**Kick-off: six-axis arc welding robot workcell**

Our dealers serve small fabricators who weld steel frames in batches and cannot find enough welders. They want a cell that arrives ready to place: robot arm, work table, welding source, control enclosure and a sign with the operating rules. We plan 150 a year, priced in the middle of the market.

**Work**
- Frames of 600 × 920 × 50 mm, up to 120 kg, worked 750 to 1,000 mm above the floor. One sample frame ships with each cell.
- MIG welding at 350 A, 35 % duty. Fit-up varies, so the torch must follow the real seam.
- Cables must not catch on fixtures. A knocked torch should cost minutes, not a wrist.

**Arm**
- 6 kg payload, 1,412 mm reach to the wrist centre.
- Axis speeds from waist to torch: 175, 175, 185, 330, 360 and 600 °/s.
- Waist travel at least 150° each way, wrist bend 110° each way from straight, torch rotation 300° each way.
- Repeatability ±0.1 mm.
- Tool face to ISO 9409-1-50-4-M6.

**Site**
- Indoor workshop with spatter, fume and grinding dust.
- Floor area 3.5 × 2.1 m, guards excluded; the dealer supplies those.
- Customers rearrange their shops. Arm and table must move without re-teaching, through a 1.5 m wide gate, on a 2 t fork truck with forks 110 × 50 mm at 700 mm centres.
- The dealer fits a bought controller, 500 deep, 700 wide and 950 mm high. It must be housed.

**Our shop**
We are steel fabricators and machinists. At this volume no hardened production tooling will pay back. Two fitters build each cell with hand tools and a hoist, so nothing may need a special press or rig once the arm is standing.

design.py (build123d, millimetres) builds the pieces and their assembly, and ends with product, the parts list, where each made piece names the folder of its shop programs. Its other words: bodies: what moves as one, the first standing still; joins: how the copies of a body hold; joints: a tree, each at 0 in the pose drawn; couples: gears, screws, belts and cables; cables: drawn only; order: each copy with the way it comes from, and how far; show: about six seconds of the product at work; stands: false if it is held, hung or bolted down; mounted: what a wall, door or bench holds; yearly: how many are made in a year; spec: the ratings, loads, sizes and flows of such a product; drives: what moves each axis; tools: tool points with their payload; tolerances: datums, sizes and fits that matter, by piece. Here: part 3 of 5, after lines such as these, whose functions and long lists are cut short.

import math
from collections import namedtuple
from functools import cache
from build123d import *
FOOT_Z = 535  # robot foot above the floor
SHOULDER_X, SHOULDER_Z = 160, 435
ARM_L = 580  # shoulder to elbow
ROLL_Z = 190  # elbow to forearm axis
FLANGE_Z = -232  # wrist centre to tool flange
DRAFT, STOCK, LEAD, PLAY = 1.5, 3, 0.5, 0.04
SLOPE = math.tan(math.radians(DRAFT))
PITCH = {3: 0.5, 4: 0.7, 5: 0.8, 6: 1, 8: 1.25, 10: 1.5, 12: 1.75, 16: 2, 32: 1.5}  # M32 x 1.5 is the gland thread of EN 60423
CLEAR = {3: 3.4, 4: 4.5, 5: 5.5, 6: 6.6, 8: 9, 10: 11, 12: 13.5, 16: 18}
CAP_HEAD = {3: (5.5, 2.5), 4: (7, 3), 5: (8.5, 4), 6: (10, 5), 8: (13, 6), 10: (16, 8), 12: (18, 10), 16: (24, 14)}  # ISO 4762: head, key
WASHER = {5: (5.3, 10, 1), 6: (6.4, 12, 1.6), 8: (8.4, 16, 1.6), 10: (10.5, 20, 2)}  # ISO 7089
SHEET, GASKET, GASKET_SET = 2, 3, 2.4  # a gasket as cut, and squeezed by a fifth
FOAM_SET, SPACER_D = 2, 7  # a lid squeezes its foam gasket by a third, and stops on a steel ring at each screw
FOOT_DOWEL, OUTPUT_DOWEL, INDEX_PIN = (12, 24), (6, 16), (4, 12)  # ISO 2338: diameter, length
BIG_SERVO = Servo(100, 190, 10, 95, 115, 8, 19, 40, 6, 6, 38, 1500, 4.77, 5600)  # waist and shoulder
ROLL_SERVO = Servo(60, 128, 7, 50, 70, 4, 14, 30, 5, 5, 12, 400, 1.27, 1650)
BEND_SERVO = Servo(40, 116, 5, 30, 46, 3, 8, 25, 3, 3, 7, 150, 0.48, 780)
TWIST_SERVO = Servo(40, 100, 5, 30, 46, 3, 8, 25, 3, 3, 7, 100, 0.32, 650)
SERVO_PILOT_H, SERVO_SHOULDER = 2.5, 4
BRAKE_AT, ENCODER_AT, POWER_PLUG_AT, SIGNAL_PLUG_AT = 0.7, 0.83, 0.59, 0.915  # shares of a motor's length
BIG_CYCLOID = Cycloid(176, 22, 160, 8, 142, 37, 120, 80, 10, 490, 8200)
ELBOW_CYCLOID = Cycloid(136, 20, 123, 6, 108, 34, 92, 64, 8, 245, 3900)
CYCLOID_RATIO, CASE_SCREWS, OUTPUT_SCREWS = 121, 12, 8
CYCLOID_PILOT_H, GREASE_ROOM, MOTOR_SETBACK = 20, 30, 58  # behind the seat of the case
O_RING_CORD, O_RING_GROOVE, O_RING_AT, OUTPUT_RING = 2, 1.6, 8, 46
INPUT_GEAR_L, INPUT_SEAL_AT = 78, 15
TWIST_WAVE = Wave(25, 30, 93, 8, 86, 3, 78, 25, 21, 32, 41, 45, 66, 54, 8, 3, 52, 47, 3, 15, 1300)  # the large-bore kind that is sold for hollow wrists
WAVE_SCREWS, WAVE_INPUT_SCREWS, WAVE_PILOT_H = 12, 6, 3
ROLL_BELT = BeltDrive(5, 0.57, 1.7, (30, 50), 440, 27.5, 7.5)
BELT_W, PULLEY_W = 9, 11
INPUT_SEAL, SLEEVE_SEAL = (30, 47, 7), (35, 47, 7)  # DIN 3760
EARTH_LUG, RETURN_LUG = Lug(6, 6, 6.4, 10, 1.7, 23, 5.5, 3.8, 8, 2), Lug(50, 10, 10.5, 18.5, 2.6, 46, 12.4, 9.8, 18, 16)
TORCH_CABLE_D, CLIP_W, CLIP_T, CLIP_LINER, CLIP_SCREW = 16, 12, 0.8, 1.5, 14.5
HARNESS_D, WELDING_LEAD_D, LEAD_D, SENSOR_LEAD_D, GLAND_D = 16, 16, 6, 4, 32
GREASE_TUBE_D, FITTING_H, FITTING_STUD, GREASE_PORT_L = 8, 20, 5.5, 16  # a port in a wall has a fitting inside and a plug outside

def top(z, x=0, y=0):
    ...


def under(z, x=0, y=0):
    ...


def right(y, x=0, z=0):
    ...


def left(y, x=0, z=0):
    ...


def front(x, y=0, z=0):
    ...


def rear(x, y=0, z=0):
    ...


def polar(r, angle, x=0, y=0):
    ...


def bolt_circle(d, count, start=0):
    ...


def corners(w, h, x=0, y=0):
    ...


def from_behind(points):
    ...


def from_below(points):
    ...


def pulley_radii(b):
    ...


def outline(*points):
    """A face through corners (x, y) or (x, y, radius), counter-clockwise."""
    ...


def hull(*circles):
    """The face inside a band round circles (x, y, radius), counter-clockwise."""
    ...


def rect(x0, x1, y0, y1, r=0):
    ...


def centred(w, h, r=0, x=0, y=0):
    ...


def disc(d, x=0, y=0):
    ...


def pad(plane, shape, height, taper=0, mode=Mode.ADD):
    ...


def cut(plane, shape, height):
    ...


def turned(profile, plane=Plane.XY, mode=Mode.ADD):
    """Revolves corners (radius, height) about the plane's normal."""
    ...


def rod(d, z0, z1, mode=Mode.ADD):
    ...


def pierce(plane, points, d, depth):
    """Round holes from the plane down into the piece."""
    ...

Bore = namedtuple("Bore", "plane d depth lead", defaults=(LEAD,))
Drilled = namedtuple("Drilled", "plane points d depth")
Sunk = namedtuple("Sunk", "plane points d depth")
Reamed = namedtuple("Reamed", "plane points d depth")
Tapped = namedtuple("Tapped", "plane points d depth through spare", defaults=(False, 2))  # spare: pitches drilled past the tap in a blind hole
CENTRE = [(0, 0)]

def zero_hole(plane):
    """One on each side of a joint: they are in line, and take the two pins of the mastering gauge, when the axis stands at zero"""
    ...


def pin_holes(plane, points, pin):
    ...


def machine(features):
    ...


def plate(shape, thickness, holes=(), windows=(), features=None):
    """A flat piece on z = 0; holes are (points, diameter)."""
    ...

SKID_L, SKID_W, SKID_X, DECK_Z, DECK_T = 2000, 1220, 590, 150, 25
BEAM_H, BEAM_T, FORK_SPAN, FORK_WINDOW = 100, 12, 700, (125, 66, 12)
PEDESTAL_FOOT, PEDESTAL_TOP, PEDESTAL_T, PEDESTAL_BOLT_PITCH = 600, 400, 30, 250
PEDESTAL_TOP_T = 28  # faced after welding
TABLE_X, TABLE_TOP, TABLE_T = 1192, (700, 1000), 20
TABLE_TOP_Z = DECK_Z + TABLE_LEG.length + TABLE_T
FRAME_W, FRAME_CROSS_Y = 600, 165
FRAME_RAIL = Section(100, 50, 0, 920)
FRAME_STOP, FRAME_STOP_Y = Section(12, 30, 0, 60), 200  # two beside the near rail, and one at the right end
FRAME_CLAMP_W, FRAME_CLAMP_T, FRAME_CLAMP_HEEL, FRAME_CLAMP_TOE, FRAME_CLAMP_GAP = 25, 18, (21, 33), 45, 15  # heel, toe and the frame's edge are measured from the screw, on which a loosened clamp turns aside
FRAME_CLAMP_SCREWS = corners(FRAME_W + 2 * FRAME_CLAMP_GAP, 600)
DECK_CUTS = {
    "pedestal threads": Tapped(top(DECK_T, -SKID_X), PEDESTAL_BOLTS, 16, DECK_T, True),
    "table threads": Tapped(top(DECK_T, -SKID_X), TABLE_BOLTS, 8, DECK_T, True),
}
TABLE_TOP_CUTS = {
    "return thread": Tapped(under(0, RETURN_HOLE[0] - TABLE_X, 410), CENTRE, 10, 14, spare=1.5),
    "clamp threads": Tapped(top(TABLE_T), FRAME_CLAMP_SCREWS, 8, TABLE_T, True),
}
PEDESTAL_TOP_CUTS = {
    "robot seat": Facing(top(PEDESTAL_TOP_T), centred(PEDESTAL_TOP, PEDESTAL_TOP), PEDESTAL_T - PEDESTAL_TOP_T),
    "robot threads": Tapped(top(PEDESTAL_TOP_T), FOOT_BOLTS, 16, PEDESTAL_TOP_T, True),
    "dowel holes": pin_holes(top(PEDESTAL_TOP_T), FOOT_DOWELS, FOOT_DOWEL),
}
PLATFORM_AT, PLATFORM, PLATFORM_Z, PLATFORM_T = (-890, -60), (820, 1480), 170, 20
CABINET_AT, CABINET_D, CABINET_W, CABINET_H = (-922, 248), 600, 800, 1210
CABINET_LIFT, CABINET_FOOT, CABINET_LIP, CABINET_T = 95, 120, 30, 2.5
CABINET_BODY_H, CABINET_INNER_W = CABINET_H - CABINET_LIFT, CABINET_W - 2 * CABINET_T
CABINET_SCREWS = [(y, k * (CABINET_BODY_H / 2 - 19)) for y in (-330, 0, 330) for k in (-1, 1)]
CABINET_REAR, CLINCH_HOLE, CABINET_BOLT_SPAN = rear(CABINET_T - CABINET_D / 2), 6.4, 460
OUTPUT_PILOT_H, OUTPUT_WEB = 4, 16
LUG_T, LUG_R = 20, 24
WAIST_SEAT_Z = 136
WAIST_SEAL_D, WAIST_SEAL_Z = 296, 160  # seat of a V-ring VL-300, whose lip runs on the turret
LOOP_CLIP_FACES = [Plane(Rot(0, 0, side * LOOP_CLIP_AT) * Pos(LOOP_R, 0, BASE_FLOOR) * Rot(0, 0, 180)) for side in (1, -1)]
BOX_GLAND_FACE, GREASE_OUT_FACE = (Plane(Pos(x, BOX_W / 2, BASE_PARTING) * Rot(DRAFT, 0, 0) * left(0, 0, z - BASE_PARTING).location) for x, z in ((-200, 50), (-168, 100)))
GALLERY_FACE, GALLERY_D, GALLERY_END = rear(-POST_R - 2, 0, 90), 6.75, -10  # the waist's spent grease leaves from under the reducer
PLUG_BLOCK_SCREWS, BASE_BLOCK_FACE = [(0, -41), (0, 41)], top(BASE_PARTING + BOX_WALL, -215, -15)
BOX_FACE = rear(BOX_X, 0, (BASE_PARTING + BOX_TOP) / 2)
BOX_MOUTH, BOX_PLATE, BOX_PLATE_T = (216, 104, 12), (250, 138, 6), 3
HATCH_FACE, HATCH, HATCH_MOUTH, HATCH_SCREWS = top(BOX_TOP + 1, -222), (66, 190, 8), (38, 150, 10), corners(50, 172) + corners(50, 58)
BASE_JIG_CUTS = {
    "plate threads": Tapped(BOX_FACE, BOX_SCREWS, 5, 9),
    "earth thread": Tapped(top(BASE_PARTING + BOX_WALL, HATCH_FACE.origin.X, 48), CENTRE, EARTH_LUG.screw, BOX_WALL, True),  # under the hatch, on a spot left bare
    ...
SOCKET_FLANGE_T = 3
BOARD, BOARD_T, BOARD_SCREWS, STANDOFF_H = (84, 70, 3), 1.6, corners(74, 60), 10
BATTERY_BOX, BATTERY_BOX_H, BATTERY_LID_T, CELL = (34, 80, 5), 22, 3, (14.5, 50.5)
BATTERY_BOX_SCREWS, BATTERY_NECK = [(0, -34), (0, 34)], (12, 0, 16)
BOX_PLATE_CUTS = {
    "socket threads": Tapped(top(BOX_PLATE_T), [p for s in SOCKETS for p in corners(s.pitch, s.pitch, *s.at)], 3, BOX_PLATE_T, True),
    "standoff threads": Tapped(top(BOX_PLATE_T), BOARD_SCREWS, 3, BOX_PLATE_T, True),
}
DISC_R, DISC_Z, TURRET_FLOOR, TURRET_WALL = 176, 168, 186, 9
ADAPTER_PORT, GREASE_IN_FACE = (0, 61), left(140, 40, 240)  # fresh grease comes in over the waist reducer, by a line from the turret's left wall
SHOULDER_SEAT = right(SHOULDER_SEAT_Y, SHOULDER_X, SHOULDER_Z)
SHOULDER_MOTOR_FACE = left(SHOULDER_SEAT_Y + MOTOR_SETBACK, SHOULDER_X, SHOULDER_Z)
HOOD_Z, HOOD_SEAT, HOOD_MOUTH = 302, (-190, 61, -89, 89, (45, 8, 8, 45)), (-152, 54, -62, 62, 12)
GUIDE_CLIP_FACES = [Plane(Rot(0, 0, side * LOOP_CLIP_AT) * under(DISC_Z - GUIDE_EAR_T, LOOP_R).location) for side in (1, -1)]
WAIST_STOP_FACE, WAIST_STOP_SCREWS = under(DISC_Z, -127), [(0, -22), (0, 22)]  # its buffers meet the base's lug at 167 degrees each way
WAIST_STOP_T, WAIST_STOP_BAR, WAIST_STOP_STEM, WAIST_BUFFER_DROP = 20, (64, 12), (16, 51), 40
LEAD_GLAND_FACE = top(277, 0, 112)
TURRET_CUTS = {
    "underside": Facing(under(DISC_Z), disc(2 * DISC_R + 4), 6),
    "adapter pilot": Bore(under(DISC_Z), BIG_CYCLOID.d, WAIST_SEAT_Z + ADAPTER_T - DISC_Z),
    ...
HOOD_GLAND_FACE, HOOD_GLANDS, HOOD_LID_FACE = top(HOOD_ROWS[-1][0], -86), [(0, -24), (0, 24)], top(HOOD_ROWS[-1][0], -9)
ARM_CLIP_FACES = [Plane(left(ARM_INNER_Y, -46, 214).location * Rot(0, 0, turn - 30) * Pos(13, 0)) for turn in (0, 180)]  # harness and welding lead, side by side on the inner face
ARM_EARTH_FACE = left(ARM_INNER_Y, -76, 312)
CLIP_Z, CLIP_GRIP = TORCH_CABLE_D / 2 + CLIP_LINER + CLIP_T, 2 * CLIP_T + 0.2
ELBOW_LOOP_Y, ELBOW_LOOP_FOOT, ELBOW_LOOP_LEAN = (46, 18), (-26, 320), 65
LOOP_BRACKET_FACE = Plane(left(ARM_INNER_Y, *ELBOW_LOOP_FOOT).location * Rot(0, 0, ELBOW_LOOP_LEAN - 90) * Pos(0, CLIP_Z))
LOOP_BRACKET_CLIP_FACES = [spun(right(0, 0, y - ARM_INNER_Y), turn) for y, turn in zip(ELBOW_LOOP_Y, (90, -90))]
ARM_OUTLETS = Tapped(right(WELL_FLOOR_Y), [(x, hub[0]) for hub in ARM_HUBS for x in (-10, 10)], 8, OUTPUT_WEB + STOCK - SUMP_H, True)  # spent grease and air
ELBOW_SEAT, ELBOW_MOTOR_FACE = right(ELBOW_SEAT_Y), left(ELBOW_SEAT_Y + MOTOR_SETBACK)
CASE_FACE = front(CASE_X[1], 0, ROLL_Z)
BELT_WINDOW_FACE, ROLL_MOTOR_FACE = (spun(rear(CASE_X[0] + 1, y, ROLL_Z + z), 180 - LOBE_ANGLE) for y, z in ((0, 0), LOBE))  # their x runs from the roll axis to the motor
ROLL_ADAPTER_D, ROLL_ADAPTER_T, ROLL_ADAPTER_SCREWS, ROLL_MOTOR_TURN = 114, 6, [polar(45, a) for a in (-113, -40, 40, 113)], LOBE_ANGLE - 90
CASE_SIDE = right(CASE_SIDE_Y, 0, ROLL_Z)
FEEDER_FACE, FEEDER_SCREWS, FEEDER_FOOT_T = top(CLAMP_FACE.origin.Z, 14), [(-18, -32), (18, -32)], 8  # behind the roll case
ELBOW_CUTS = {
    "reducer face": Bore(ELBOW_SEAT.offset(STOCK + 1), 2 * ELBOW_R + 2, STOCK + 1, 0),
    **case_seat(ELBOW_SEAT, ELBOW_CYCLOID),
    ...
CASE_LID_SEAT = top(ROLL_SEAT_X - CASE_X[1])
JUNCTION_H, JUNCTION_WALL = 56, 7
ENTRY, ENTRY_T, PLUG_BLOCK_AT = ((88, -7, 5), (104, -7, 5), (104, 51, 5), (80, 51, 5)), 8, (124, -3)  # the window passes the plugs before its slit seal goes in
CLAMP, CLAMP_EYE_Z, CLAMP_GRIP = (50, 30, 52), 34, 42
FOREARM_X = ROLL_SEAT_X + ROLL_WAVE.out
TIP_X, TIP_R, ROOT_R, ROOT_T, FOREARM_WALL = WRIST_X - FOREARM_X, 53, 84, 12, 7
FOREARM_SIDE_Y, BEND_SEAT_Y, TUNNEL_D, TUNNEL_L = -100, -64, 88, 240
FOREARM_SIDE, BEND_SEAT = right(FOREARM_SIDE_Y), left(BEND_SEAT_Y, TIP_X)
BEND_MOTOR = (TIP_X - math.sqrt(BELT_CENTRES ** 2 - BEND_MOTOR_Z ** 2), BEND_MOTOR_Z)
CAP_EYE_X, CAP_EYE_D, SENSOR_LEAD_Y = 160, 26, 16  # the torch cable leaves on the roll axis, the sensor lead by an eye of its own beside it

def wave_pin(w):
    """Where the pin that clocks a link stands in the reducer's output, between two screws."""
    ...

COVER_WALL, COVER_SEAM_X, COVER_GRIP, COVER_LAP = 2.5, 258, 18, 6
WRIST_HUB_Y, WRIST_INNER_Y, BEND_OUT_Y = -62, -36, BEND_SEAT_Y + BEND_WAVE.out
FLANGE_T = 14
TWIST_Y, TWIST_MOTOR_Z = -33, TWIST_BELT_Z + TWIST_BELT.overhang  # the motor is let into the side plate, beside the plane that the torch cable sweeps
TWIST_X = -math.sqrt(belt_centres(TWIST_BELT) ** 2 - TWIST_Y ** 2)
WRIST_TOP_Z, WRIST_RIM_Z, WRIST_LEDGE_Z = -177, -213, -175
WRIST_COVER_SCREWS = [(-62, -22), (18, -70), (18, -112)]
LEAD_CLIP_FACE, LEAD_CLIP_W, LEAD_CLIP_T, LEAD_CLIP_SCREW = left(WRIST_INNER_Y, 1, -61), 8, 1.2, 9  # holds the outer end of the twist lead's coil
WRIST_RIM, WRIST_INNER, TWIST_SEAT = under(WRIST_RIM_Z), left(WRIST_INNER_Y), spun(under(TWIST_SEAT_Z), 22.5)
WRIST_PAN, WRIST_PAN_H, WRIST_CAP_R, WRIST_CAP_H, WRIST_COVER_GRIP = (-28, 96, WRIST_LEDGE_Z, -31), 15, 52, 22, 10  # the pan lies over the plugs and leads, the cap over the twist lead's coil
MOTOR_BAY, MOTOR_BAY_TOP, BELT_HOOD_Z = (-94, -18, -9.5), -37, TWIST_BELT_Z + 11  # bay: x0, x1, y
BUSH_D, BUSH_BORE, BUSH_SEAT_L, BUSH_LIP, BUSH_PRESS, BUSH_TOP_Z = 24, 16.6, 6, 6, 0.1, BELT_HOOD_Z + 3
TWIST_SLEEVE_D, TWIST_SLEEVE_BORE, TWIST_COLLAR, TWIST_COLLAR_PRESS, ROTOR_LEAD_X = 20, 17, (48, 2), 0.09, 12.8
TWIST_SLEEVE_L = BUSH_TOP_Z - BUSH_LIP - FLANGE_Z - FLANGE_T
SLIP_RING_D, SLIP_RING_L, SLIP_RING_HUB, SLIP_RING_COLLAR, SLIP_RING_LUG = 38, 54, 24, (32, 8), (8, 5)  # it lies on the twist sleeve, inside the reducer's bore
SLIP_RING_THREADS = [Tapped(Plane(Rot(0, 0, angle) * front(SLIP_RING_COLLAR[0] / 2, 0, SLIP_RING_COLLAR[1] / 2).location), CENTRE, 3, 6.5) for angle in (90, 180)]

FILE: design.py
def make_wrist_cover():
    def skin(wall):
        (x0, x1, y), (u0, u1, z0, z1), floor = MOTOR_BAY, WRIST_PAN, WRIST_TOP_Z - 5
        with BuildPart() as hood:
            pad(top(floor), hull((0, 0, 45 - wall), (TWIST_X, TWIST_Y, 27 - wall)), BELT_HOOD_Z - floor - wall)
            fillet(hood.edges().group_by(Axis.Z)[-1], 7 - wall)
            split(bisect_by=WRIST_INNER)
        with BuildPart() as body:
            pad(WRIST_INNER, rect(wall - x1, -x0 - wall, floor - 8, MOTOR_BAY_TOP - wall, 8 - wall), y - WRIST_INNER_Y - wall)
            fillet(body.edges().group_by(Axis.Y)[-1], 6 - wall)
            pad(WRIST_INNER, rect(u0 + wall, u1 - wall, z0 + 0.5 + wall, z1 - wall, 8 - wall), WRIST_PAN_H - wall)
            turned([(0, 0), (WRIST_CAP_R - wall, 0), (WRIST_CAP_R - wall, WRIST_CAP_H - wall, 4 - wall), (0, WRIST_CAP_H - wall)], WRIST_INNER)
            add(hood.part)
        return body.part
    screws = from_behind(WRIST_COVER_SCREWS)
    with BuildPart() as room:
        add(skin(COVER_WALL))
        pierce(WRIST_INNER.offset(WRIST_CAP_H), screws, 16, WRIST_CAP_H)
    with BuildPart() as cover:
        add(skin(0))
        pad(WRIST_INNER, rect(36, screws[0][0] + 8, WRIST_PAN[3] - 8, screws[0][1] + 8, 7), WRIST_COVER_GRIP)  # ear of the upper screw
        add(room.part, mode=Mode.SUBTRACT)
        cut(right(60, 0, WRIST_TOP_Z + 0.5), outline((-120, -20), (120, -20), (120, -120 * SLOPE), (0, 0), (-120, -120 * SLOPE)), 120)  # the rim follows the casting
        cut(WRIST_INNER, rect(-60, 120, WRIST_RIM_Z, WRIST_LEDGE_Z + 0.5), 6)
        pierce(WRIST_INNER.offset(WRIST_CAP_H), screws, CLEAR[4], WRIST_CAP_H)
        pierce(WRIST_INNER.offset(WRIST_CAP_H), screws, 8, WRIST_CAP_H - WRIST_COVER_GRIP)
        pierce(top(BELT_HOOD_Z + 0.5), CENTRE, BUSH_D + 1, COVER_WALL + 1)
        half, deep = ((side + 1) / 2 for side in SLIP_RING_LUG)
        cut(top(BELT_HOOD_Z), rect(-half, half, 0, SENSOR_LEAD_Y + deep, 1), -COVER_WALL)  # this notch keeps the slip ring's stator from turning
    return cover.part


FLANGE_D, FLANGE_BORE, TOOL_SCREWS, TOOL_DOWEL = 63, 31.5, bolt_circle(50, 4), polar(25, 45)  # ISO 9409-1-50-4-M6
FLANGE_RIM_D, FLANGE_GRIP, FLANGE_SCREWS = 72, 7, bolt_circle(TWIST_WAVE.out_circle, TWIST_WAVE.out_count, 22.5)
FLANGE_CUTS = {
    "tool threads": Tapped(under(0), TOOL_SCREWS, 6, 8.5),
    "dowel hole": Reamed(under(0), [TOOL_DOWEL], 6, 7),
    "screw holes": Drilled(under(0), FLANGE_SCREWS, CLEAR[TWIST_WAVE.out_screw], FLANGE_T),
    "screw seats": Sunk(under(0), FLANGE_SCREWS, 6.5, FLANGE_T - FLANGE_GRIP),
    "pin hole": pin_holes(top(FLANGE_T), [polar(TWIST_WAVE.out_circle / 2, -135)], INDEX_PIN),
}
FLANGE_JIG_CUTS = {"zero hole": zero_hole(front(FLANGE_RIM_D / 2, 0, 10))}


def tool_flange_blank():
    r, rim, bore, pilot, high = (FLANGE_D - 0.02) / 2, FLANGE_RIM_D / 2, FLANGE_BORE / 2, TWIST_WAVE.out_d / 2, FLANGE_T + WAVE_PILOT_H
    collar, ledge = TWIST_COLLAR[0] / 2, FLANGE_T - TWIST_COLLAR[1]
    with BuildPart() as blank:
        turned([(bore + LEAD, 0), (r - LEAD, 0), (r, LEAD), (r, 6, 0.4), (rim, 6), (rim, high), (pilot + LEAD, high), (pilot, high - LEAD), (pilot, FLANGE_T),
                (collar, FLANGE_T), (collar, ledge), (bore, ledge), (bore, LEAD)])
    return blank.part


def make_tool_flange():
    with BuildPart() as flange:
        add(tool_flange_blank())
        machine({**FLANGE_CUTS, **FLANGE_JIG_CUTS})
    return flange.part


TWIST_SLEEVE_CUTS = {"lead hole": Drilled(under(-TWIST_COLLAR[1]), [(ROTOR_LEAD_X, 0)], SENSOR_LEAD_D + 0.5, TWIST_COLLAR[1])}

def twist_sleeve_blank():
    bore, r, collar, t, high = TWIST_SLEEVE_BORE / 2, (TWIST_SLEEVE_D - PLAY) / 2, (TWIST_COLLAR[0] + TWIST_COLLAR_PRESS) / 2, TWIST_COLLAR[1], TWIST_SLEEVE_L
    with BuildPart() as blank:
        turned([(bore + LEAD, -t), (collar - LEAD, -t), (collar, LEAD - t), (collar, 0), (r, 0, 0.4), (r, high - 1.5), (r - LEAD, high), (bore + 0.3, high), (bore, high - 1), (bore, LEAD - t)])
    return blank.part


def make_twist_sleeve():
    with BuildPart() as tube:  # carries the slip ring round the torch cable; its collar is pressed into the flange, and caught under the output
        add(twist_sleeve_blank())
        machine(TWIST_SLEEVE_CUTS)
    return tube.part


def make_cable_bush():
    bore, seat, r = BUSH_BORE / 2, (TWIST_SLEEVE_D - PLAY - BUSH_PRESS) / 2, BUSH_D / 2
    with BuildPart() as bush:  # the rounded mouth of the twist sleeve; it turns with the torch cable, and holds it on the axis
        turned([(seat + LEAD, -BUSH_SEAT_L), (r, -BUSH_SEAT_L), (r, BUSH_LIP - LEAD), (r - LEAD, BUSH_LIP), (bore, BUSH_LIP, 3), (bore, 0), (seat, 0), (seat, LEAD - BUSH_SEAT_L)])
    return bush.part


# ---------------------------------------------------------------- torch and seam sensor; origin under the collision mount
MOUNT_D, MOUNT_H, MOUNT_GRIP, INSULATOR_T = 76, 69, 10, 17
MOUNT_BORE, MOUNT_SPIGOT, MOUNT_SCREWS, MOUNT_DOWEL, MOUNT_PORT_Z, INSULATOR_GRIP = 26, 4, corners(26, 54), polar(25, 225), 48, 7.5
HOLDER_PINS, TORCH_PIN = [(24, -6), (0, 20)], (24, 0)  # locate the holder on the mount, and index the torch's neck
HOLDER_H, HOLDER_W, HOLDER_X, HOLDER_SLIT, TORCH_D = 44, 50, (-56, 32), 2, 30
HOLDER_SCREWS, HOLDER_GRIP = [(21, 17), (21, -17), (-21, 17)], 36
HOLDER = ((HOLDER_X[0], -HOLDER_W / 2, 14), (HOLDER_X[1], -HOLDER_W / 2, 4), (HOLDER_X[1], HOLDER_W / 2, 4), (HOLDER_X[0], HOLDER_W / 2, 14))
PINCH_SCREWS = [(-34, -11), (-34, -33)]
BRACKET_T, BRACKET_SCREWS, SENSOR_SCREWS = 8, [(12, -20), (12, -36)], [(68, -28), (68, -58)]
BRACKET = ((3, -44, 4), (36, -44, 10), (56, -68, 6), (77, -68, 4), (77, -12, 4), (3, -12, 4))
SENSOR_X, SENSOR_W, SENSOR_Z, SENSOR_NOSE = 106, 56, (-116, 8), 24
NUT_Z, NECK_D, NECK_BEND_Z, NECK_R, NECK_ANGLE, NOZZLE_L = -116, 16, -180, 60, 22, 88
HOLDER_CUTS = {
    "torch seat": Bore(under(-HOLDER_H), TORCH_D, HOLDER_H),
    "mount pin holes": pin_holes(top(0), HOLDER_PINS, INDEX_PIN),
    "torch pin hole": pin_holes(under(-HOLDER_H), [TORCH_PIN], INDEX_PIN),
    "screw holes": Drilled(under(-HOLDER_H), HOLDER_SCREWS, CLEAR[5], HOLDER_H),
    "screw seats": Sunk(under(-HOLDER_H), HOLDER_SCREWS, 9.5, HOLDER_H - HOLDER_GRIP),
    "pinch holes": Drilled(left(HOLDER_W / 2), from_behind(PINCH_SCREWS), CLEAR[6], HOLDER_W / 2 - 1),
    "pinch seats": Sunk(left(HOLDER_W / 2), from_behind(PINCH_SCREWS), 11, 7),
    "pinch threads": Tapped(right(-HOLDER_W / 2), PINCH_SCREWS, 6, HOLDER_W / 2, True),
    "bracket threads": Tapped(right(-HOLDER_W / 2), BRACKET_SCREWS, 5, 9.5),
}


def make_torch_holder():
    with BuildPart() as holder:
        pad(top(-HOLDER_H), outline(*HOLDER), HOLDER_H)
        machine(HOLDER_CUTS)
        cut(top(-HOLDER_H), rect(HOLDER_X[0], 0, -HOLDER_SLIT / 2, HOLDER_SLIT / 2), HOLDER_H)
    return holder.part


INSULATOR_CUTS = {  # flange and mount each have their own screws and dowel, so that no metal joins the torch to the arm
    "screw holes": Drilled(under(0), TOOL_SCREWS, CLEAR[6], INSULATOR_T),
    "screw seats": Sunk(under(0), TOOL_SCREWS, 12.5, INSULATOR_T - INSULATOR_GRIP),
    "mount threads": Tapped(under(0), MOUNT_SCREWS, 5, 11),
    "mount dowel hole": Reamed(under(0), [MOUNT_DOWEL], 6, 7),
    "flange dowel hole": Reamed(top(INSULATOR_T), from_below([TOOL_DOWEL]), 6.03, 7),
}


def insulating_flange_blank():
    r, bore, pilot, high = MOUNT_D / 2, MOUNT_BORE / 2, FLANGE_BORE / 2, INSULATOR_T + MOUNT_SPIGOT
    with BuildPart() as blank:
        turned([(pilot + LEAD, 0), (r - 1, 0), (r, 1), (r, INSULATOR_T - 1), (r - 1, INSULATOR_T), (pilot - PLAY, INSULATOR_T), (pilot - PLAY, high - LEAD), (pilot - PLAY - LEAD, high),
                (bore, high), (bore, MOUNT_SPIGOT + 1), (pilot, MOUNT_SPIGOT + 1), (pilot, LEAD)])
    return blank.part


def make_insulating_flange():
    with BuildPart() as flange:
        add(insulating_flange_blank())
        machine(INSULATOR_CUTS)
    return flange.part


BRACKET_CUTS = {"screw holes": Drilled(top(BRACKET_T), BRACKET_SCREWS + SENSOR_SCREWS, CLEAR[5], BRACKET_T)}


def make_sensor_bracket():
    return plate(outline(*BRACKET), BRACKET_T, features=BRACKET_CUTS)


# ---------------------------------------------------------------- bought units and standard parts
def tapped(plane, points, d, depth, male=False):
    """Threads of a bought piece."""
    return [{"male": male, "d": d, "pitch": PITCH[d], "from": list(plane.from_local_coords((*p, 0))), "to": list(plane.from_local_coords((*p, -depth)))} for p in points]


def servo_block(m, z0, z1):
    """A length of a servomotor's body, with its corners cut away for the screws."""
    a, b = m.frame / 2, m.circle / 2 / math.sqrt(2) - CAP_HEAD[m.screw][0] / 2 - 0.6
    quarter = [(a, b - m.frame / 25, 1), (b, b, m.screw * 0.7), (b - m.frame / 25, a, 1)]
    pad(top(z0), outline(*((x * c - y * s, x * s + y * c, r) for c, s in ((1, 0), (0, 1), (-1, 0), (0, -1)) for x, y, r in quarter)), z1 - z0)


def servo_plug(m, share, d):
    face = front(m.frame / 2 - 1, 0, -share * m.length)
    pad(face, centred(1.25 * d, 1.25 * d, d / 8), m.plug / 4 + 1)
    pad(face, disc(d), m.plug + 1)
    cut(face.offset(m.plug + 1), disc(0.7 * d), -m.plug / 3)


def make_servo_stator(m):
    """Origin in the flange face, shaft along +z, plugs toward +x."""
    back = -BRAKE_AT * m.length
    with BuildPart() as stator:
        pad(top(-m.flange), centred(m.frame, m.frame, m.frame / 11), m.flange)
        servo_block(m, back, -m.flange)
        rod(m.pilot - PLAY, 0, SERVO_PILOT_H)
        servo_plug(m, POWER_PLUG_AT, 0.3 * m.frame)
        pierce(Plane.XY, bolt_circle(m.circle, 4, 45), CLEAR[m.screw], m.flange)
        rod(m.shaft + 3 + PLAY, back, SERVO_PILOT_H, Mode.SUBTRACT)
        rod(m.frame / 2 + 1, back + 8, -m.flange - 8, Mode.SUBTRACT)
    return stator.part


def key_top(shaft, key):
    """From the axis to the floor of a hub's keyway, DIN 6885."""
    return shaft / 2 + {3: 1.4, 5: 2.3, 6: 2.8}[key]


def keyed_shaft(d, key, z0, z1, screw):
    rod(d - 0.02, z0, z1)
    pad(front(0, 0, (z0 + z1) / 2), centred(key - 0.02, z1 - z0 - 3, key / 2 - 0.1), key_top(d, key) - 0.2)
    pierce(top(z1), CENTRE, screw, 3 * screw)


def make_servo_rotor(m):
    with BuildPart() as rotor:
        rod(m.shaft + 3, -0.9 * m.length, SERVO_SHOULDER)
        rod(m.frame / 2, 8.1 - BRAKE_AT * m.length, -m.flange - 8.1)  # magnets
        rod(0.6 * m.frame, -BRAKE_AT * m.length - 4, -BRAKE_AT * m.length - 0.3)  # brake disc
        rod(0.4 * m.frame, -0.9 * m.length, 1 - 0.9 * m.length)  # code disc
        keyed_shaft(m.shaft, m.key, SERVO_SHOULDER, m.reach, m.end_screw)
    return rotor.part


def make_servo_brake(m):
    z0, z1 = -ENCODER_AT * m.length, -BRAKE_AT * m.length
    with BuildPart() as brake:
        servo_block(m, z0, z1)
        rod(m.shaft + 5, z0, z1, Mode.SUBTRACT)
        rod(0.6 * m.frame + 2, z1 - 4.3, z1, Mode.SUBTRACT)
    return brake.part


def make_servo_encoder(m):
    with BuildPart() as encoder:
        servo_block(m, -m.length, -ENCODER_AT * m.length)
        servo_plug(m, SIGNAL_PLUG_AT, 0.2 * m.frame)
        rod(m.frame / 2, -0.93 * m.length, -ENCODER_AT * m.length, Mode.SUBTRACT)
    return encoder.part


MAIN_BEARING_Z, ROLLER_BEARING_Z = (-17, 7), 3


def output_bearing(gear):
    return gear.out_d - 10, gear.out_d + 8, 10


def output_seal(g):
    """Size, and the height of its outer face."""
    return (g.out_d, g.out_d + 8, 6), g.out - OUTPUT_PILOT_H - 2


def ring_room(size, z):
    turned([(size[0] / 2, z), (size[1] / 2, z), (size[1] / 2, z + size[2]), (size[0] / 2, z + size[2])], mode=Mode.SUBTRACT)


def make_cycloid_case(g):
    """Origin in the face that seats on the motor's side, output toward +z."""
    r, groove, bore = (g.pilot - PLAY) / 2, g.pilot / 2 - O_RING_GROOVE, g.out_d / 2 + 0.5
    (_, seal_d, seal_w), nose = output_seal(g)
    with BuildPart() as case:
        turned([(bore, -CYCLOID_PILOT_H), (r - 1, -CYCLOID_PILOT_H), (r, 1 - CYCLOID_PILOT_H), (r, -O_RING_AT - 1.35), (groove, -O_RING_AT - 1.35), (groove, 1.35 - O_RING_AT), (r, 1.35 - O_RING_AT),
                (r, 0), (g.d / 2, 0), (g.d / 2, g.flange, 1), (r - 2, g.flange), (r - 2, nose), (seal_d / 2, nose), (seal_d / 2, nose - seal_w), (bore, nose - seal_w)])
        for z in MAIN_BEARING_Z:
            ring_room(output_bearing(g), z)
        pierce(top(g.flange), bolt_circle(g.circle, CASE_SCREWS, 15), CLEAR[g.screw], g.flange)
    return case.part


def make_cycloid_output(g):
    r, hub = (g.out_d - PLAY) / 2, INPUT_SEAL[0] / 2 + 1
    with BuildPart() as carrier:
        turned([(hub, -25), (r, -25), (r, g.out - 1), (r - 1, g.out), (11.5, g.out), (11.5, -6), (hub, -6)])
        for z in MAIN_BEARING_Z:
            ring_room(output_bearing(g), z)
        pierce(*output_threads(g)[:4])
        pierce(*output_dowel(g))
    return carrier.part


def make_input_gear():
    """Origin at the motor shaft's shoulder."""
    m, r = BIG_SERVO, INPUT_SEAL[0] / 2
    depth = m.reach - SERVO_SHOULDER + 1
    with BuildPart() as gear:
        turned([(m.shaft / 2 + LEAD, 0), (r, 0), (r, 42), (r - 1, 45), (11, 45), (11, INPUT_GEAR_L), (3.3, INPUT_GEAR_L), (3.3, depth), (m.shaft / 2, depth), (m.shaft / 2, LEAD)])
        cut(Plane.XY, rect(0, key_top(m.shaft, m.key), -m.key / 2, m.key / 2), depth)
    return gear.part


def make_wave_housing(w):
    r, shaft, out = (w.body - PLAY) / 2, w.shaft / 2 + 0.03, w.out_d / 2 + 0.5
    with BuildPart() as housing:
        turned([(shaft, -w.depth), (r - 0.8, -w.depth), (r, 0.8 - w.depth), (r, 0), (w.d / 2, 0), (w.d / 2, w.flange), (r, w.flange), (r, w.out - WAVE_PILOT_H - 1), (out, w.out - WAVE_PILOT_H - 1), (out, 2), (shaft, 2)])
        ring_room(output_bearing(w), ROLLER_BEARING_Z)
        rod(0.7 * w.body + 0.2, 7.9 - w.depth, -5.9, Mode.SUBTRACT)
        pierce(top(w.flange), bolt_circle(w.circle, WAVE_SCREWS), CLEAR[w.screw], w.flange)
    return housing.part


def make_wave_output(w):
    r, bore = (w.out_d - PLAY) / 2, w.shaft / 2 + 0.45
    with BuildPart() as output:
        turned([(bore, 2.1), (r, 2.1), (r, w.out - LEAD), (r - LEAD, w.out), (bore, w.out)])
        ring_room(output_bearing(w), ROLLER_BEARING_Z)
        pierce(*wave_threads(w)[0][:4])
        pierce(top(w.out), [wave_pin(w)], INDEX_PIN[0] + 0.02, INDEX_PIN[1] / 2)
    return output.part


def make_wave_input(w):
    with BuildPart() as shaft:
        rod(w.shaft, -w.tail, w.out - 1)
        rod(w.in_d - PLAY, -w.tail, -w.depth - 0.2)
        rod(0.7 * w.body, 8 - w.depth, -6)  # wave generator
        rod(w.bore, -w.tail, w.out, Mode.SUBTRACT)
        pierce(*wave_threads(w)[1][:4])
    return shaft.part


def pulley_rim(b, k, flanges=(-1, 1)):
    """Teeth and flanges, about z = 0."""
    r = pulley_radii(b)[k] - b.cord
    rod(2 * r, -PULLEY_W / 2, PULLEY_W / 2)
    pierce(top(PULLEY_W / 2), bolt_circle(2 * r - b.pitch / 4, b.teeth[k]), 0.6 * b.pitch, PULLEY_W)
    for side in flanges:
        rod(2 * r + 5, side * PULLEY_W / 2, side * (PULLEY_W / 2 + 1))


def make_motor_pulley(b, m):
    end = m.reach + 1 - b.overhang
    with BuildPart() as pulley:
        pulley_rim(b, 0)
        rod(m.shaft + 10, SERVO_SHOULDER - b.overhang, end)
        rod(m.shaft + 10, end, 30, Mode.SUBTRACT)
        rod(m.shaft, -30, 30, Mode.SUBTRACT)
        cut(top(-30), rect(0, key_top(m.shaft, m.key), -m.key / 2, m.key / 2), 60)
    return pulley.part


def make_reducer_pulley(b, w, stand_off, flanges=(-1, 1)):
    """The end of the reducer's input shaft lies stand_off below the middle of the belt."""
    with BuildPart() as pulley:
        pulley_rim(b, 1, flanges)
        rod(w.in_d + 5, -stand_off - 3, 0)
        rod(w.in_d, -30, -stand_off, Mode.SUBTRACT)
        rod(w.bore + 1, -stand_off, 20, Mode.SUBTRACT)
        rod(w.in_circle + CAP_HEAD[w.in_screw][0] + 1.5, b.web - stand_off, 20, Mode.SUBTRACT)
        pierce(under(-stand_off), bolt_circle(w.in_circle, WAVE_INPUT_SCREWS), CLEAR[w.in_screw], b.web)
    return pulley.part


def make_belt(b, motor_at, reducer_at):
    def band(out):
        return hull(*((*spot, r - b.cord + out) for spot, r in zip((motor_at, reducer_at), pulley_radii(b))))
    return plate(band(b.back), BELT_W, windows=[band(0)])


def make_bearing_ring(size, outer, ball=0):
    d, big, width = size
    edge, race, side = (big if outer else d) / 2, (d + big) / 4, 1 if outer else -1
    with BuildPart() as ring:
        turned([(edge, 0, 0.5), (race + side * 1.5, 0), (race + side * 0.03, 2), (race + side * 0.03 + 3, width / 2, ball), (race + side * 0.03, width - 2), (race + side * 1.5, width), (edge, width, 0.5)])
    return ring.part


def make_shaft_seal(size):
    r, big, width = size[0] / 2, size[1] / 2, size[2]
    with BuildPart() as seal:  # the open side and the lip look toward +z
        turned([(r + 1, 0), (big, 0), (big, width), (big - 1.5, width), (big - 1.5, 1.5), (r + 2.2, 1.5), (r + 2.2, width - 1), (r - 0.4, width - 1), (r - 0.4, width - 2.5), (r + 1, width - 4)])
    return seal.part


def make_waist_seal():
    r, lip = WAIST_SEAL_D / 2, DISC_Z - WAIST_SEAL_Z + 0.5
    with BuildPart() as ring:  # when free, its bore is 270 and its lip stands 10.5 high
        turned([(r - 0.3, 0), (r + 6.5, 0), (r + 6.5, 4), (r + 2, 4.4), (r + 6.5, lip - 0.8), (r + 6.5, lip), (r + 4.8, lip), (r - 0.3, 5.5)])
    return ring.part


O_RINGS = {"Main": round(BIG_CYCLOID.pilot - 2 * O_RING_GROOVE), "Elbow": round(ELBOW_CYCLOID.pilot - 2 * O_RING_GROOVE), "Output": OUTPUT_RING}


def make_o_ring(name):
    with BuildPart() as ring:
        Torus((O_RINGS[name] + O_RING_CORD) / 2, O_RING_CORD / 2)
    return ring.part


def hexagon(across_flats):
    return outline(*bolt_circle(across_flats / math.cos(math.radians(30)), 6))


@cache
def make_screw(d, length):
    r, key, tip = CAP_HEAD[d][0] / 2, CAP_HEAD[d][1], min(0.1 * d, 0.6)
    with BuildPart() as screw:
        turned([(0, -length), (d / 2 - tip, -length), (d / 2, tip - length), (d / 2, 0), (r, 0), (r, 0.9 * d), (r - 0.1 * d, d), (0, d)])
        cut(top(d), hexagon(key), -0.55 * d)
    return screw.part


def make_washer(d):
    bore, outside, t = WASHER[d]
    return plate(disc(outside), t, [(CENTRE, bore)])


def make_bolt():
    with BuildPart() as bolt:  # ISO 4017 M8 x 20
        turned([(0, -20), (3.4, -20), (4, -19.4), (4, 0), (6.5, 0), (7.6, 0.8), (7.6, 4.5), (6.5, 5.3), (0, 5.3)])
        pad(top(-20), hexagon(13), 26, mode=Mode.INTERSECT)
    return bolt.part


def make_nut():
    return plate(hexagon(8), 4.7, [(CENTRE, 5)])  # ISO 4032 M5


def make_clinch_nut():
    with BuildPart() as nut:
        turned([(2.5, -0.9), (CLINCH_HOLE / 2, -0.9), (CLINCH_HOLE / 2, 0), (4.35, 0), (4.35, 2), (2.5, 2)])
    return nut.part


def make_lug(s):
    """The palm lies on z = 0, and the wire leaves along +x."""
    neck, mouth = s.length - s.palm / 2 - s.barrel, front(s.length - s.palm / 2, 0, s.tube / 2)
    with BuildPart() as lug:
        pad(Plane.XY, disc(s.palm), s.t)
        pad(Plane.XY, rect(0, s.palm / 2 + 1.1, -s.palm / 2, s.palm / 2), s.t)
        loft([front(s.palm / 2 + 1, 0, s.t / 2) * centred(s.palm, s.t, s.t / 5), front(neck, 0, s.tube / 2) * centred(s.tube, s.tube, 0.45 * s.tube)])
        pad(mouth, centred(s.tube, s.tube, 0.45 * s.tube), -s.barrel)
        pierce(mouth, CENTRE, s.bore, s.barrel)
        pierce(top(s.t), CENTRE, s.hole, s.t)
    return lug.part


def make_clip_band(z, screw):
    r, bend, leg, end = z - CLIP_T / 2, 1.5 + CLIP_T / 2, CLIP_GRIP - CLIP_T / 2, screw + CLIP_W / 2
    fall = math.degrees(math.asin((z - leg - bend) / (r + bend)))
    knee = polar(r + bend, fall)[0]
    with BuildPart() as band:  # the cable runs along y, at the height z
        with BuildLine(Plane.XZ) as path:
            Line((end, CLIP_T / 2), (0, CLIP_T / 2))
            CenterArc((0, z), r, -90, -270 - fall)
            CenterArc((knee, leg + bend), bend, 180 - fall, 90 + fall)
            Line((knee, leg), (end, leg))
        sweep(front(end, 0, CLIP_T / 2) * centred(CLIP_W, CLIP_T), path.line)
        pierce(top(CLIP_GRIP + 1), [(screw, 0)], WASHER[5][0], CLIP_GRIP + 1)
        fillet(band.edges().filter_by(Axis.Z).group_by(Axis.X)[-1], 0.4 * CLIP_W)
    return band.part


def make_clip_liner(z):
    y, lip = CLIP_W / 2, 0.1
    half = [(y - 2, -0.8), (y + 1.2, -0.8), (y + 1.2, CLIP_T + CLIP_LINER)]
    groove = [(y - 2, -lip / 2), (y + lip / 2, -lip / 2), (y + lip / 2, CLIP_T + lip / 2)]
    channel = front(0) * outline(*half, *from_behind(half[::-1]), *from_behind(groove), *groove[::-1])
    with BuildPart() as liner:
        extrude(channel, 7, dir=(1, 0, 0))
        revolve(channel, Axis((0, 0, z), (0, 1, 0)), 294)
        split(bisect_by=Plane.XY)  # the screw presses the lips flat
    return liner.part


def make_lead_clip():
    t, r = LEAD_CLIP_T, LEAD_D / 2 + LEAD_CLIP_T
    with BuildPart() as loop:  # the lead runs along y; the two legs are drawn as one
        pad(right(LEAD_CLIP_W / 2), disc(2 * r, 0, r), LEAD_CLIP_W)
        pad(Plane.XY, outline((0, -LEAD_CLIP_W / 2), (LEAD_CLIP_SCREW + 4, -LEAD_CLIP_W / 2, 3), (LEAD_CLIP_SCREW + 4, LEAD_CLIP_W / 2, 3), (0, LEAD_CLIP_W / 2)), 2 * t)
        cut(right(LEAD_CLIP_W / 2), disc(LEAD_D, 0, r), LEAD_CLIP_W)
        pierce(top(2 * t), [(LEAD_CLIP_SCREW, 0)], CLEAR[4], 2 * t)
    return loop.part


def make_gasket_spacer():
    return plate(disc(SPACER_D), FOAM_SET, [(CENTRE, 4.3)])


def make_grease_fitting():
    bore, tube = 2.5, GREASE_TUBE_D / 2 + 0.1
    with BuildPart() as fitting:
        turned([(bore, -FITTING_STUD), (4, -FITTING_STUD), (4, 0), (6.8, 0), (6.8, FITTING_H - 4, 1), (5.5, FITTING_H - 4), (5.5, FITTING_H - 2), (6.8, FITTING_H - 2), (6.8, FITTING_H),
                (tube, FITTING_H), (tube, 4), (bore, 4)])
        pad(top(1), hexagon(14) - disc(12), 7)
    return fitting.part


def make_grease_plug():
    with BuildPart() as plug:
        turned([(0, -8), (3.4, -8), (4, -7.4), (4, 0), (0, 0)])
        cut(Plane.XY, hexagon(4), -3.1)
    return plug.part


def make_set_screw():
    with BuildPart() as screw:
        turned([(0, -6), (1.15, -6), (1.5, -5.65), (1.5, 0), (0, 0)])
        cut(Plane.XY, hexagon(1.5), -2.3)
    return screw.part


def make_dowel(d, length):
    with BuildPart() as pin:
        rod(d, 0, length)
        chamfer(pin.edges().filter_by(GeomType.CIRCLE), d / 10)
    return pin.part


END_WASHER = {3: (12, 1), 5: (20, 1.5)}  # outside and thickness, by screw


def make_end_washer(d):
    return plate(disc(END_WASHER[d][0]), END_WASHER[d][1], [(CENTRE, d + 0.3)])


GLAND_THREAD, GLAND_H, EYE_STUD = 9, 22, 20.5
TWIN_INSERT = [(4, 7), (-5, 5)]  # place and diameter of the shoulder's two leads


def make_gland(leads):
    r = GLAND_D / 2
    with BuildPart() as gland:  # its two halves close round the cable once the plugs have passed the hole, and are drawn as one
        turned([(0, -GLAND_THREAD), (r, -GLAND_THREAD), (r, 0), (r + 1, 0), (r + 1, GLAND_H, 5), (0, GLAND_H)])
        pad(Plane.XY, hexagon(36), 8)
        for x, d in leads:
            pierce(top(GLAND_H), [(x, 0)], d + 0.3, GLAND_THREAD + GLAND_H)
    return gland.part


def make_buffer(b):
    r = b.d / 2
    with BuildPart() as buffer:
        turned([(0, -b.stud), (b.screw / 2, -b.stud), (b.screw / 2, 0), (r, 0), (r, b.h / 8), (0.8 * r, b.h, b.h / 6), (0, b.h)])
    return buffer.part


def make_eye_bolt():
    with BuildPart() as bolt:  # DIN 580 M12
        turned([(0, -EYE_STUD), (6, -EYE_STUD), (6, 0), (15, 0), (15, 4), (10, 10), (0, 10)])
        with Locations(right(0, 0, 26)):
            Torus(21, 6)
    return bolt.part


SOCKET_BACK = 16


def make_socket(s):
    with BuildPart() as socket:
        pad(Plane.XY, centred(s.flange, s.flange, 5), SOCKET_FLANGE_T)
        rod(s.d, -SOCKET_BACK, 18)
        rod(s.d - 5, 5, 18, Mode.SUBTRACT)
        pad(top(5), centred(3, 3, 0, 0, s.d / 2 - 3), 12)  # key
        pierce(top(SOCKET_FLANGE_T), corners(s.pitch, s.pitch), CLEAR[3], SOCKET_FLANGE_T)
    return socket.part


BATTERY_THREADS = [Tapped(face, BATTERY_BOX_SCREWS, 3, 7) for face in (under(0), top(BATTERY_BOX_H))]
CELL_Z = BATTERY_BOX_H - CELL[0] / 2 - 0.2


def make_battery_box():
    d, length = CELL
    with BuildPart() as box:
        pad(Plane.XY, centred(*BATTERY_BOX), BATTERY_BOX_H)
        pad(Plane.XY, disc(*BATTERY_NECK), -5)
        cut(top(CELL_Z - d / 2), centred(d + 12, length + 4, 2), d + 1)
        for k in (-1, 1):  # cradles with the contacts
            pad(top(CELL_Z - d / 2), centred(d + 12, 8, 0, 0, k * (length / 2 - 2)), d - 2)
        cut(top(CELL_Z - d / 2), centred(d + 0.2, length), d + 1)
        pierce(under(-5), [BATTERY_NECK[1:]], 4, 13)
        for thread in BATTERY_THREADS:
            pierce(*thread[:4])
    return box.part


def make_battery_lid():
    return plate(centred(*BATTERY_BOX), BATTERY_LID_T, [(BATTERY_BOX_SCREWS, CLEAR[3])])


def make_cell():
    d, length = CELL
    with BuildPart() as cell:
        rod(d, 0, length - 1)
        rod(5, 0, length)
    return cell.part


def make_standoff():
    with BuildPart() as standoff:
        pad(Plane.XY, hexagon(5.5), STANDOFF_H)
        rod(3, -BOX_PLATE_T, 0)
        pierce(top(STANDOFF_H), CENTRE, 3, 7)
    return standoff.part


PLUG_BLOCK_FOOT, PLUG_PITCH, PLUG_H = 4, 14, 34


def make_plug_block():
    with BuildPart() as block:
        pad(Plane.XY, centred(26, 92, 4), PLUG_BLOCK_FOOT)
        for k in range(-2, 3):
            pad(Plane.XY, centred(26, PLUG_PITCH - 1, 1.5, 0, k * PLUG_PITCH), PLUG_H)
        pierce(top(PLUG_BLOCK_FOOT), PLUG_BLOCK_SCREWS, CLEAR[4], PLUG_BLOCK_FOOT)
    return block.part


WIRE_Y, WIRE_Z, FEEDER_HEAD, FEEDER_MOTOR = 2, ROLL_Z - FEEDER_FACE.origin.Z, (-32, 24, -14, 34, 6), (46, 0, 10)
FEEDER_OUTLET, FEEDER_SOCKET = front(32, WIRE_Y, WIRE_Z), rear(-30, ELBOW_LOOP_Y[1], CLAMP_EYE_Z)  # of the torch cable and of the welding lead


def make_wire_feeder():
    """It stands on its motor, with the rolls in line with the roll axis."""
    with BuildPart() as feeder:
        pad(Plane.XY, rect(-27, 27, -41, 35, 5), FEEDER_FOOT_T)
        pad(Plane.XY, disc(*FEEDER_MOTOR), WIRE_Z)
        pad(top(WIRE_Z - 38), rect(*FEEDER_HEAD), 68)
        pad(top(WIRE_Z + 30), disc(18, -5, 20), 10)  # sets the rolls' pressure
        pad(rear(FEEDER_HEAD[0], WIRE_Y, WIRE_Z), disc(12), 10)  # wire inlet
        pierce(FEEDER_OUTLET, CENTRE, 3, 80)
        for face, d in ((FEEDER_OUTLET, TORCH_CABLE_D), (FEEDER_SOCKET, WELDING_LEAD_D)):
            pad(face, disc(d + 6), -16)
            pierce(face, CENTRE, d + 0.3, 6)
        pierce(top(FEEDER_FOOT_T), FEEDER_SCREWS, CLEAR[6], FEEDER_FOOT_T)
    return feeder.part


def make_slip_ring_rotor():
    bore, hub, collar, high = TWIST_SLEEVE_D / 2, SLIP_RING_HUB / 2, SLIP_RING_COLLAR[0] / 2, SLIP_RING_COLLAR[1]
    with BuildPart() as rotor:  # its lead leaves under the collar
        turned([(bore + LEAD, 0), (collar, 0), (collar, high), (hub, high), (hub, SLIP_RING_L), (bore, SLIP_RING_L), (bore, LEAD)])
        for thread in SLIP_RING_THREADS:
            pierce(*thread[:4])
    return rotor.part


def make_slip_ring_stator():
    bore, r, low = (SLIP_RING_HUB + PLAY) / 2, SLIP_RING_D / 2, SLIP_RING_COLLAR[1] + 0.5
    with BuildPart() as stator:
        turned([(bore, low), (r, low), (r, SLIP_RING_L), (bore, SLIP_RING_L)])
        pad(top(SLIP_RING_L, 0, SENSOR_LEAD_Y), centred(*SLIP_RING_LUG, 1), TWIST_SLEEVE_L + BUSH_LIP - SLIP_RING_L)  # torque lug, which also grips the lead
        chamfer(stator.edges().group_by(Axis.Z)[-1], 0.4)
    return stator.part


def make_collision_mount():
    r, bore, spigot = MOUNT_D / 2, MOUNT_BORE / 2, FLANGE_BORE / 2 - PLAY
    with BuildPart() as mount:
        turned([(bore, 0), (r - 6, 0), (r - 6, 14), (r - 3, 22), (r, 24), (r, 38), (r - 2, 39), (r, 40), (r, 62), (r - 2, 63), (r - 2, MOUNT_H),
                (spigot, MOUNT_H), (spigot, MOUNT_H + MOUNT_SPIGOT, LEAD), (bore, MOUNT_H + MOUNT_SPIGOT)])
        pad(top(28), rect(r - 6, r + 12, -13, 13, 3), 38)  # switch box
        pierce(rear(0), [(0, MOUNT_PORT_Z)], 14, r)  # way of its lead into the bore
        pierce(top(MOUNT_H), MOUNT_SCREWS, CLEAR[5], MOUNT_GRIP)
        pierce(under(0), MOUNT_SCREWS, 9.5, MOUNT_H - MOUNT_GRIP)
        pierce(top(MOUNT_H), from_below([MOUNT_DOWEL]), 6.03, 7)
        pierce(under(0), from_below(HOLDER_PINS), INDEX_PIN[0] + 0.02, 7)
        pierce(*MOUNT_THREADS[:4])
    return mount.part


def make_torch_body():
    r = TORCH_D / 2
    with BuildPart() as body:
        turned([(4, -1), (r - LEAD, -1), (r, -1 - LEAD), (r, -HOLDER_H), (19, -HOLDER_H), (19, -68), (24, -72), (24, -98), (14, NUT_Z), (NECK_D / 2, NUT_Z), (NECK_D / 2, NUT_Z + 20), (4, NUT_Z + 20)])
        pad(under(-HOLDER_H), rect(12, TORCH_PIN[0] + 5, -5, 5, 3), 8)  # index tab
        pierce(top(-HOLDER_H), [TORCH_PIN], INDEX_PIN[0] + 0.02, 8)
    return body.part


NOZZLE_AT = Pos(-NECK_R, 0, NECK_BEND_Z) * Rot(0, NECK_ANGLE, 0) * Pos(NECK_R, 0, -18)


def make_torch_neck():
    with BuildPart() as neck:
        ring = Face(disc(NECK_D).outer_wire(), [disc(8).outer_wire()])
        pad(top(NECK_BEND_Z), ring, NUT_Z + 20 - NECK_BEND_Z)
        revolve(top(NECK_BEND_Z) * ring, Axis((-NECK_R, 0, NECK_BEND_Z), (0, 1, 0)), NECK_ANGLE)
        pad(Plane(NOZZLE_AT).offset(-12), ring, 30)
    return neck.part


def make_torch_nozzle():
    with BuildPart() as nozzle:
        turned([(NECK_D / 2, 0), (13, 0, 1), (13, -22), (12, -24), (12, -58), (9.5, -NOZZLE_L), (8, -NOZZLE_L), (8, -40), (3, -40), (3, 2 - NOZZLE_L), (0.7, 2 - NOZZLE_L), (0.7, -12), (NECK_D / 2, -12)])
        pierce(top(-12), bolt_circle(7, 4), 3.4, 28)  # gas diffuser
    return nozzle.part


def make_seam_sensor():
    a, b = SENSOR_W / 2, SENSOR_W / 2 - 10
    with BuildPart() as sensor:
        pad(top(SENSOR_Z[0], SENSOR_X), outline((a, -b), (a, b), (b, a), (-b, a), (-a, b), (-a, -b), (-b, -a), (b, -a)), SENSOR_Z[1] - SENSOR_Z[0])
        pad(top(SENSOR_Z[1], SENSOR_X), disc(40), 5)
        pad(top(-70), rect(60, SENSOR_X - b, -HOLDER_W / 2, -8, 2), 56)  # mounting ear
        pierce(*SENSOR_THREADS[:4])
        pierce(under(SENSOR_Z[0], SENSOR_X), CENTRE, 36, 6)
    return sensor.part


def make_sensor_shield():
    with BuildPart() as shield:
        turned([(0, 6), (18, 6), (18, 0), (24, 0), (24, -14), (18, -SENSOR_NOSE), (14, -SENSOR_NOSE), (14, -10), (0, -10)])
    return shield.part


# ---------------------------------------------------------------- where everything stands
def seat(link, plane, lift=0, turn=0):
    return link * plane.location * Pos(0, 0, lift) * Rot(0, 0, turn)


def spots(link, plane, points, lift=0):
    return [seat(link, plane, lift) * Pos(*p) for p in points]


FLIP = Rot(180, 0, 0)
BASE = Pos(0, 0, FOOT_Z)
ARM = BASE * Pos(SHOULDER_X, 0, SHOULDER_Z)
ELBOW = ARM * Pos(0, 0, ARM_L)
FOREARM = ELBOW * Pos(FOREARM_X, 0, ROLL_Z)
WRIST = FOREARM * Pos(TIP_X, 0, 0)
TOOL_FLANGE = WRIST * Pos(0, 0, FLANGE_Z)
TOOL = TOOL_FLANGE * Pos(0, 0, -INSULATOR_T - MOUNT_H)
INSULATOR, TWIST_OUTPUT = TOOL * Pos(0, 0, MOUNT_H), TOOL_FLANGE * Pos(0, 0, FLANGE_T)
DECK, PEDESTAL_CAP = Pos(SKID_X, 0, DECK_Z - DECK_T), Pos(0, 0, FOOT_Z - PEDESTAL_TOP_T)
TABLE, PLATFORM_DECK = Pos(TABLE_X, 0, TABLE_TOP_Z - TABLE_T), Pos(*PLATFORM_AT, PLATFORM_Z - PLATFORM_T)
FRAME_STOPS = [Pos(TABLE_X - (FRAME_W + FRAME_STOP.w) / 2, k * FRAME_STOP_Y + FRAME_STOP.length / 2, TABLE_TOP_Z + FRAME_STOP.h / 2) * Rot(90, 0, 0) for k in (-1, 1)]
FRAME_STOPS += [front(TABLE_X - FRAME_STOP.length / 2, -(FRAME_RAIL.length + FRAME_STOP.w) / 2, TABLE_TOP_Z + FRAME_STOP.h / 2).location]
FRAME_CLAMPS = [seat(TABLE, (right if x > 0 else left)(y + math.copysign(FRAME_CLAMP_W / 2, x), x, TABLE_T)) for x, y in FRAME_CLAMP_SCREWS]

BEAM_Z = DECK_Z - DECK_T - BEAM_H / 2
CABINET = Pos(*CABINET_AT, PLATFORM_Z + CABINET_LIFT + CABINET_BODY_H / 2)
CONNECTOR_PLATE = seat(BASE, BOX_FACE, GASKET_SET)
BOARD_AT = CONNECTOR_PLATE * FLIP * Pos(0, 0, STANDOFF_H)
BATTERY_AT = seat(BASE, HATCH_FACE, FOAM_SET + SHEET)
WAIST_STOP = seat(BASE, WAIST_STOP_FACE) * front(-WAIST_STOP_T / 2).location
ADAPTER, HOOD = BASE * Pos(0, 0, WAIST_SEAT_Z), BASE * Pos(0, 0, HOOD_Z + GASKET_SET)
CYCLOIDS = [ADAPTER * FLIP, seat(BASE, SHOULDER_SEAT), seat(ELBOW, ELBOW_SEAT)]
MAIN_BEARINGS = [place * Pos(0, 0, z) for place in CYCLOIDS for z in MAIN_BEARING_Z]
MAIN_MOTORS = [seat(ADAPTER, top(MOTOR_SETBACK), turn=180), seat(BASE, SHOULDER_MOTOR_FACE, turn=90), seat(ELBOW, ELBOW_MOTOR_FACE)]
LID, JUNCTION_AT = seat(ELBOW, CASE_FACE), seat(ELBOW, CASE_SIDE)
PLUG_BLOCKS = [JUNCTION_AT * Pos(*PLUG_BLOCK_AT, JUNCTION_WALL), seat(BASE, BASE_BLOCK_FACE)]
ROLL_GEAR, ROLL_MOTOR, ROLL_COVER = seat(LID, CASE_LID_SEAT), seat(ELBOW, ROLL_MOTOR_FACE), seat(ELBOW, BELT_WINDOW_FACE)
LOOP_BRACKET, FEEDER = seat(ARM, LOOP_BRACKET_FACE), seat(ELBOW, FEEDER_FACE)
BEND_GEAR, MOTOR_PLATE_AT = seat(FOREARM, BEND_SEAT), seat(FOREARM, right(FOREARM_SIDE_Y, *BEND_MOTOR))
TWIST_GEAR, TWIST_BRACKET = seat(WRIST, TWIST_SEAT), WRIST * Pos(0, 0, TWIST_MOTOR_Z)
MOTORS = [*(place * FLIP for place in MAIN_MOTORS), seat(ROLL_MOTOR, under(ROLL_ADAPTER_T), turn=-ROLL_MOTOR_TURN), MOTOR_PLATE_AT * Rot(0, 0, 180), seat(TWIST_BRACKET, under(0, TWIST_X, TWIST_Y))]
ROLL_SHAFT_END, BEND_SHAFT_END, TWIST_SHAFT_END = (place * Pos(0, 0, m.reach + 1) for place, m in zip(MOTORS[3:], (ROLL_SERVO, BEND_SERVO, TWIST_SERVO)))
ROLL_BELT_X = ROLL_MOTOR_FACE.origin.X - ROLL_ADAPTER_T + ROLL_BELT.overhang
EARTH_LUGS = [seat(BASE, BASE_JIG_CUTS["earth thread"].plane, turn=90), seat(ARM, ARM_EARTH_FACE, turn=-90)]
RETURN_LUG_AT = seat(TABLE, TABLE_TOP_CUTS["return thread"].plane, turn=-90)
CLIPS = [seat(link, face) for link, faces in ((ARM, ARM_CLIP_FACES), (LOOP_BRACKET, LOOP_BRACKET_CLIP_FACES)) for face in faces]
LOOP_CLIPS = [seat(BASE, face) for face in LOOP_CLIP_FACES + GUIDE_CLIP_FACES]
GLANDS = [seat(BASE, LEAD_GLAND_FACE), *spots(HOOD, HOOD_GLAND_FACE, HOOD_GLANDS), seat(BASE, BOX_GLAND_FACE)]
GREASE_FITTINGS = [seat(BASE, GALLERY_FACE), *(seat(BASE, face, -GREASE_PORT_L) * FLIP for face in (GREASE_OUT_FACE, GREASE_IN_FACE)), ADAPTER * Pos(*ADAPTER_PORT, MOTOR_SETBACK)]
GREASE_PLUGS = [seat(BASE, face, -0.5) for face in (GREASE_OUT_FACE, GREASE_IN_FACE)]
GREASE_PLUGS += [place for link, cuts in ((BASE, TURRET_CUTS), (ELBOW, ELBOW_CUTS)) for place in spots(link, *cuts["plug threads"][:2], -0.5)]
GREASE_PLUGS += spots(ARM, *ARM_OUTLETS[:2], -0.5)

Screws = namedtuple("Screws", "body d length places")


def into(body, link, thread, grip, length):
    """Cap screws that clamp the thickness grip to a row of tapped holes."""
    return Screws(body, thread.d, length, spots(link, thread.plane, thread.points, grip))


def output_threads(g):
    return Tapped(top(g.out), bolt_circle(g.out_circle, OUTPUT_SCREWS, 22.5), g.out_screw, 18)


def output_dowel(g):
    return Reamed(top(g.out), [(0, g.out_circle / 2)], OUTPUT_DOWEL[0] + 0.02, OUTPUT_DOWEL[1] / 2 + 1)


def dowelled(link, holes):
    """Places of pins that stand half way out of their holes."""
    return spots(link, holes.plane, holes.points, 1 - holes.depth)


def wave_threads(w):
    return Tapped(top(w.out), bolt_circle(w.out_circle, w.out_count), w.out_screw, 2 * w.out_screw), Tapped(under(-w.tail), bolt_circle(w.in_circle, WAVE_INPUT_SCREWS), w.in_screw, 5.5)


MOUNT_THREADS, SENSOR_THREADS = Tapped(under(0), HOLDER_SCREWS, 5, 12), Tapped(right(-HOLDER_W / 2), SENSOR_SCREWS, 5, 11)
SCREWS = {  # class 12.9 on the reducers, 8.8 elsewhere; all but the frame clamps' with medium threadlocker, which also seals the through threads
    "pedestal": into("ground", DECK, DECK_CUTS["pedestal threads"], PEDESTAL_T, 50),
    "return lead": into("ground", TABLE, TABLE_TOP_CUTS["return thread"], RETURN_LUG.t + WASHER[10][2], 16),
    "frame clamps": into("ground", TABLE, TABLE_TOP_CUTS["clamp threads"], FRAME_RAIL.h + FRAME_CLAMP_T, 80),
    "cabinet": Screws("ground", 5, 8, spots(CABINET, CABINET_REAR, CABINET_SCREWS, CABINET_T)),
    "earth": into("ground", BASE, BASE_JIG_CUTS["earth thread"], EARTH_LUG.t, 10),
    "foot": into("ground", PEDESTAL_CAP, PEDESTAL_TOP_CUTS["robot threads"], LUG_T, 50),
    "connector plate": into("ground", BASE, BASE_JIG_CUTS["plate threads"], GASKET_SET + BOX_PLATE_T, 12),
    "sockets": into("ground", CONNECTOR_PLATE, BOX_PLATE_CUTS["socket threads"], SOCKET_FLANGE_T, 6),
    "board": Screws("ground", 3, 6, spots(BOARD_AT, top(BOARD_T), BOARD_SCREWS)),
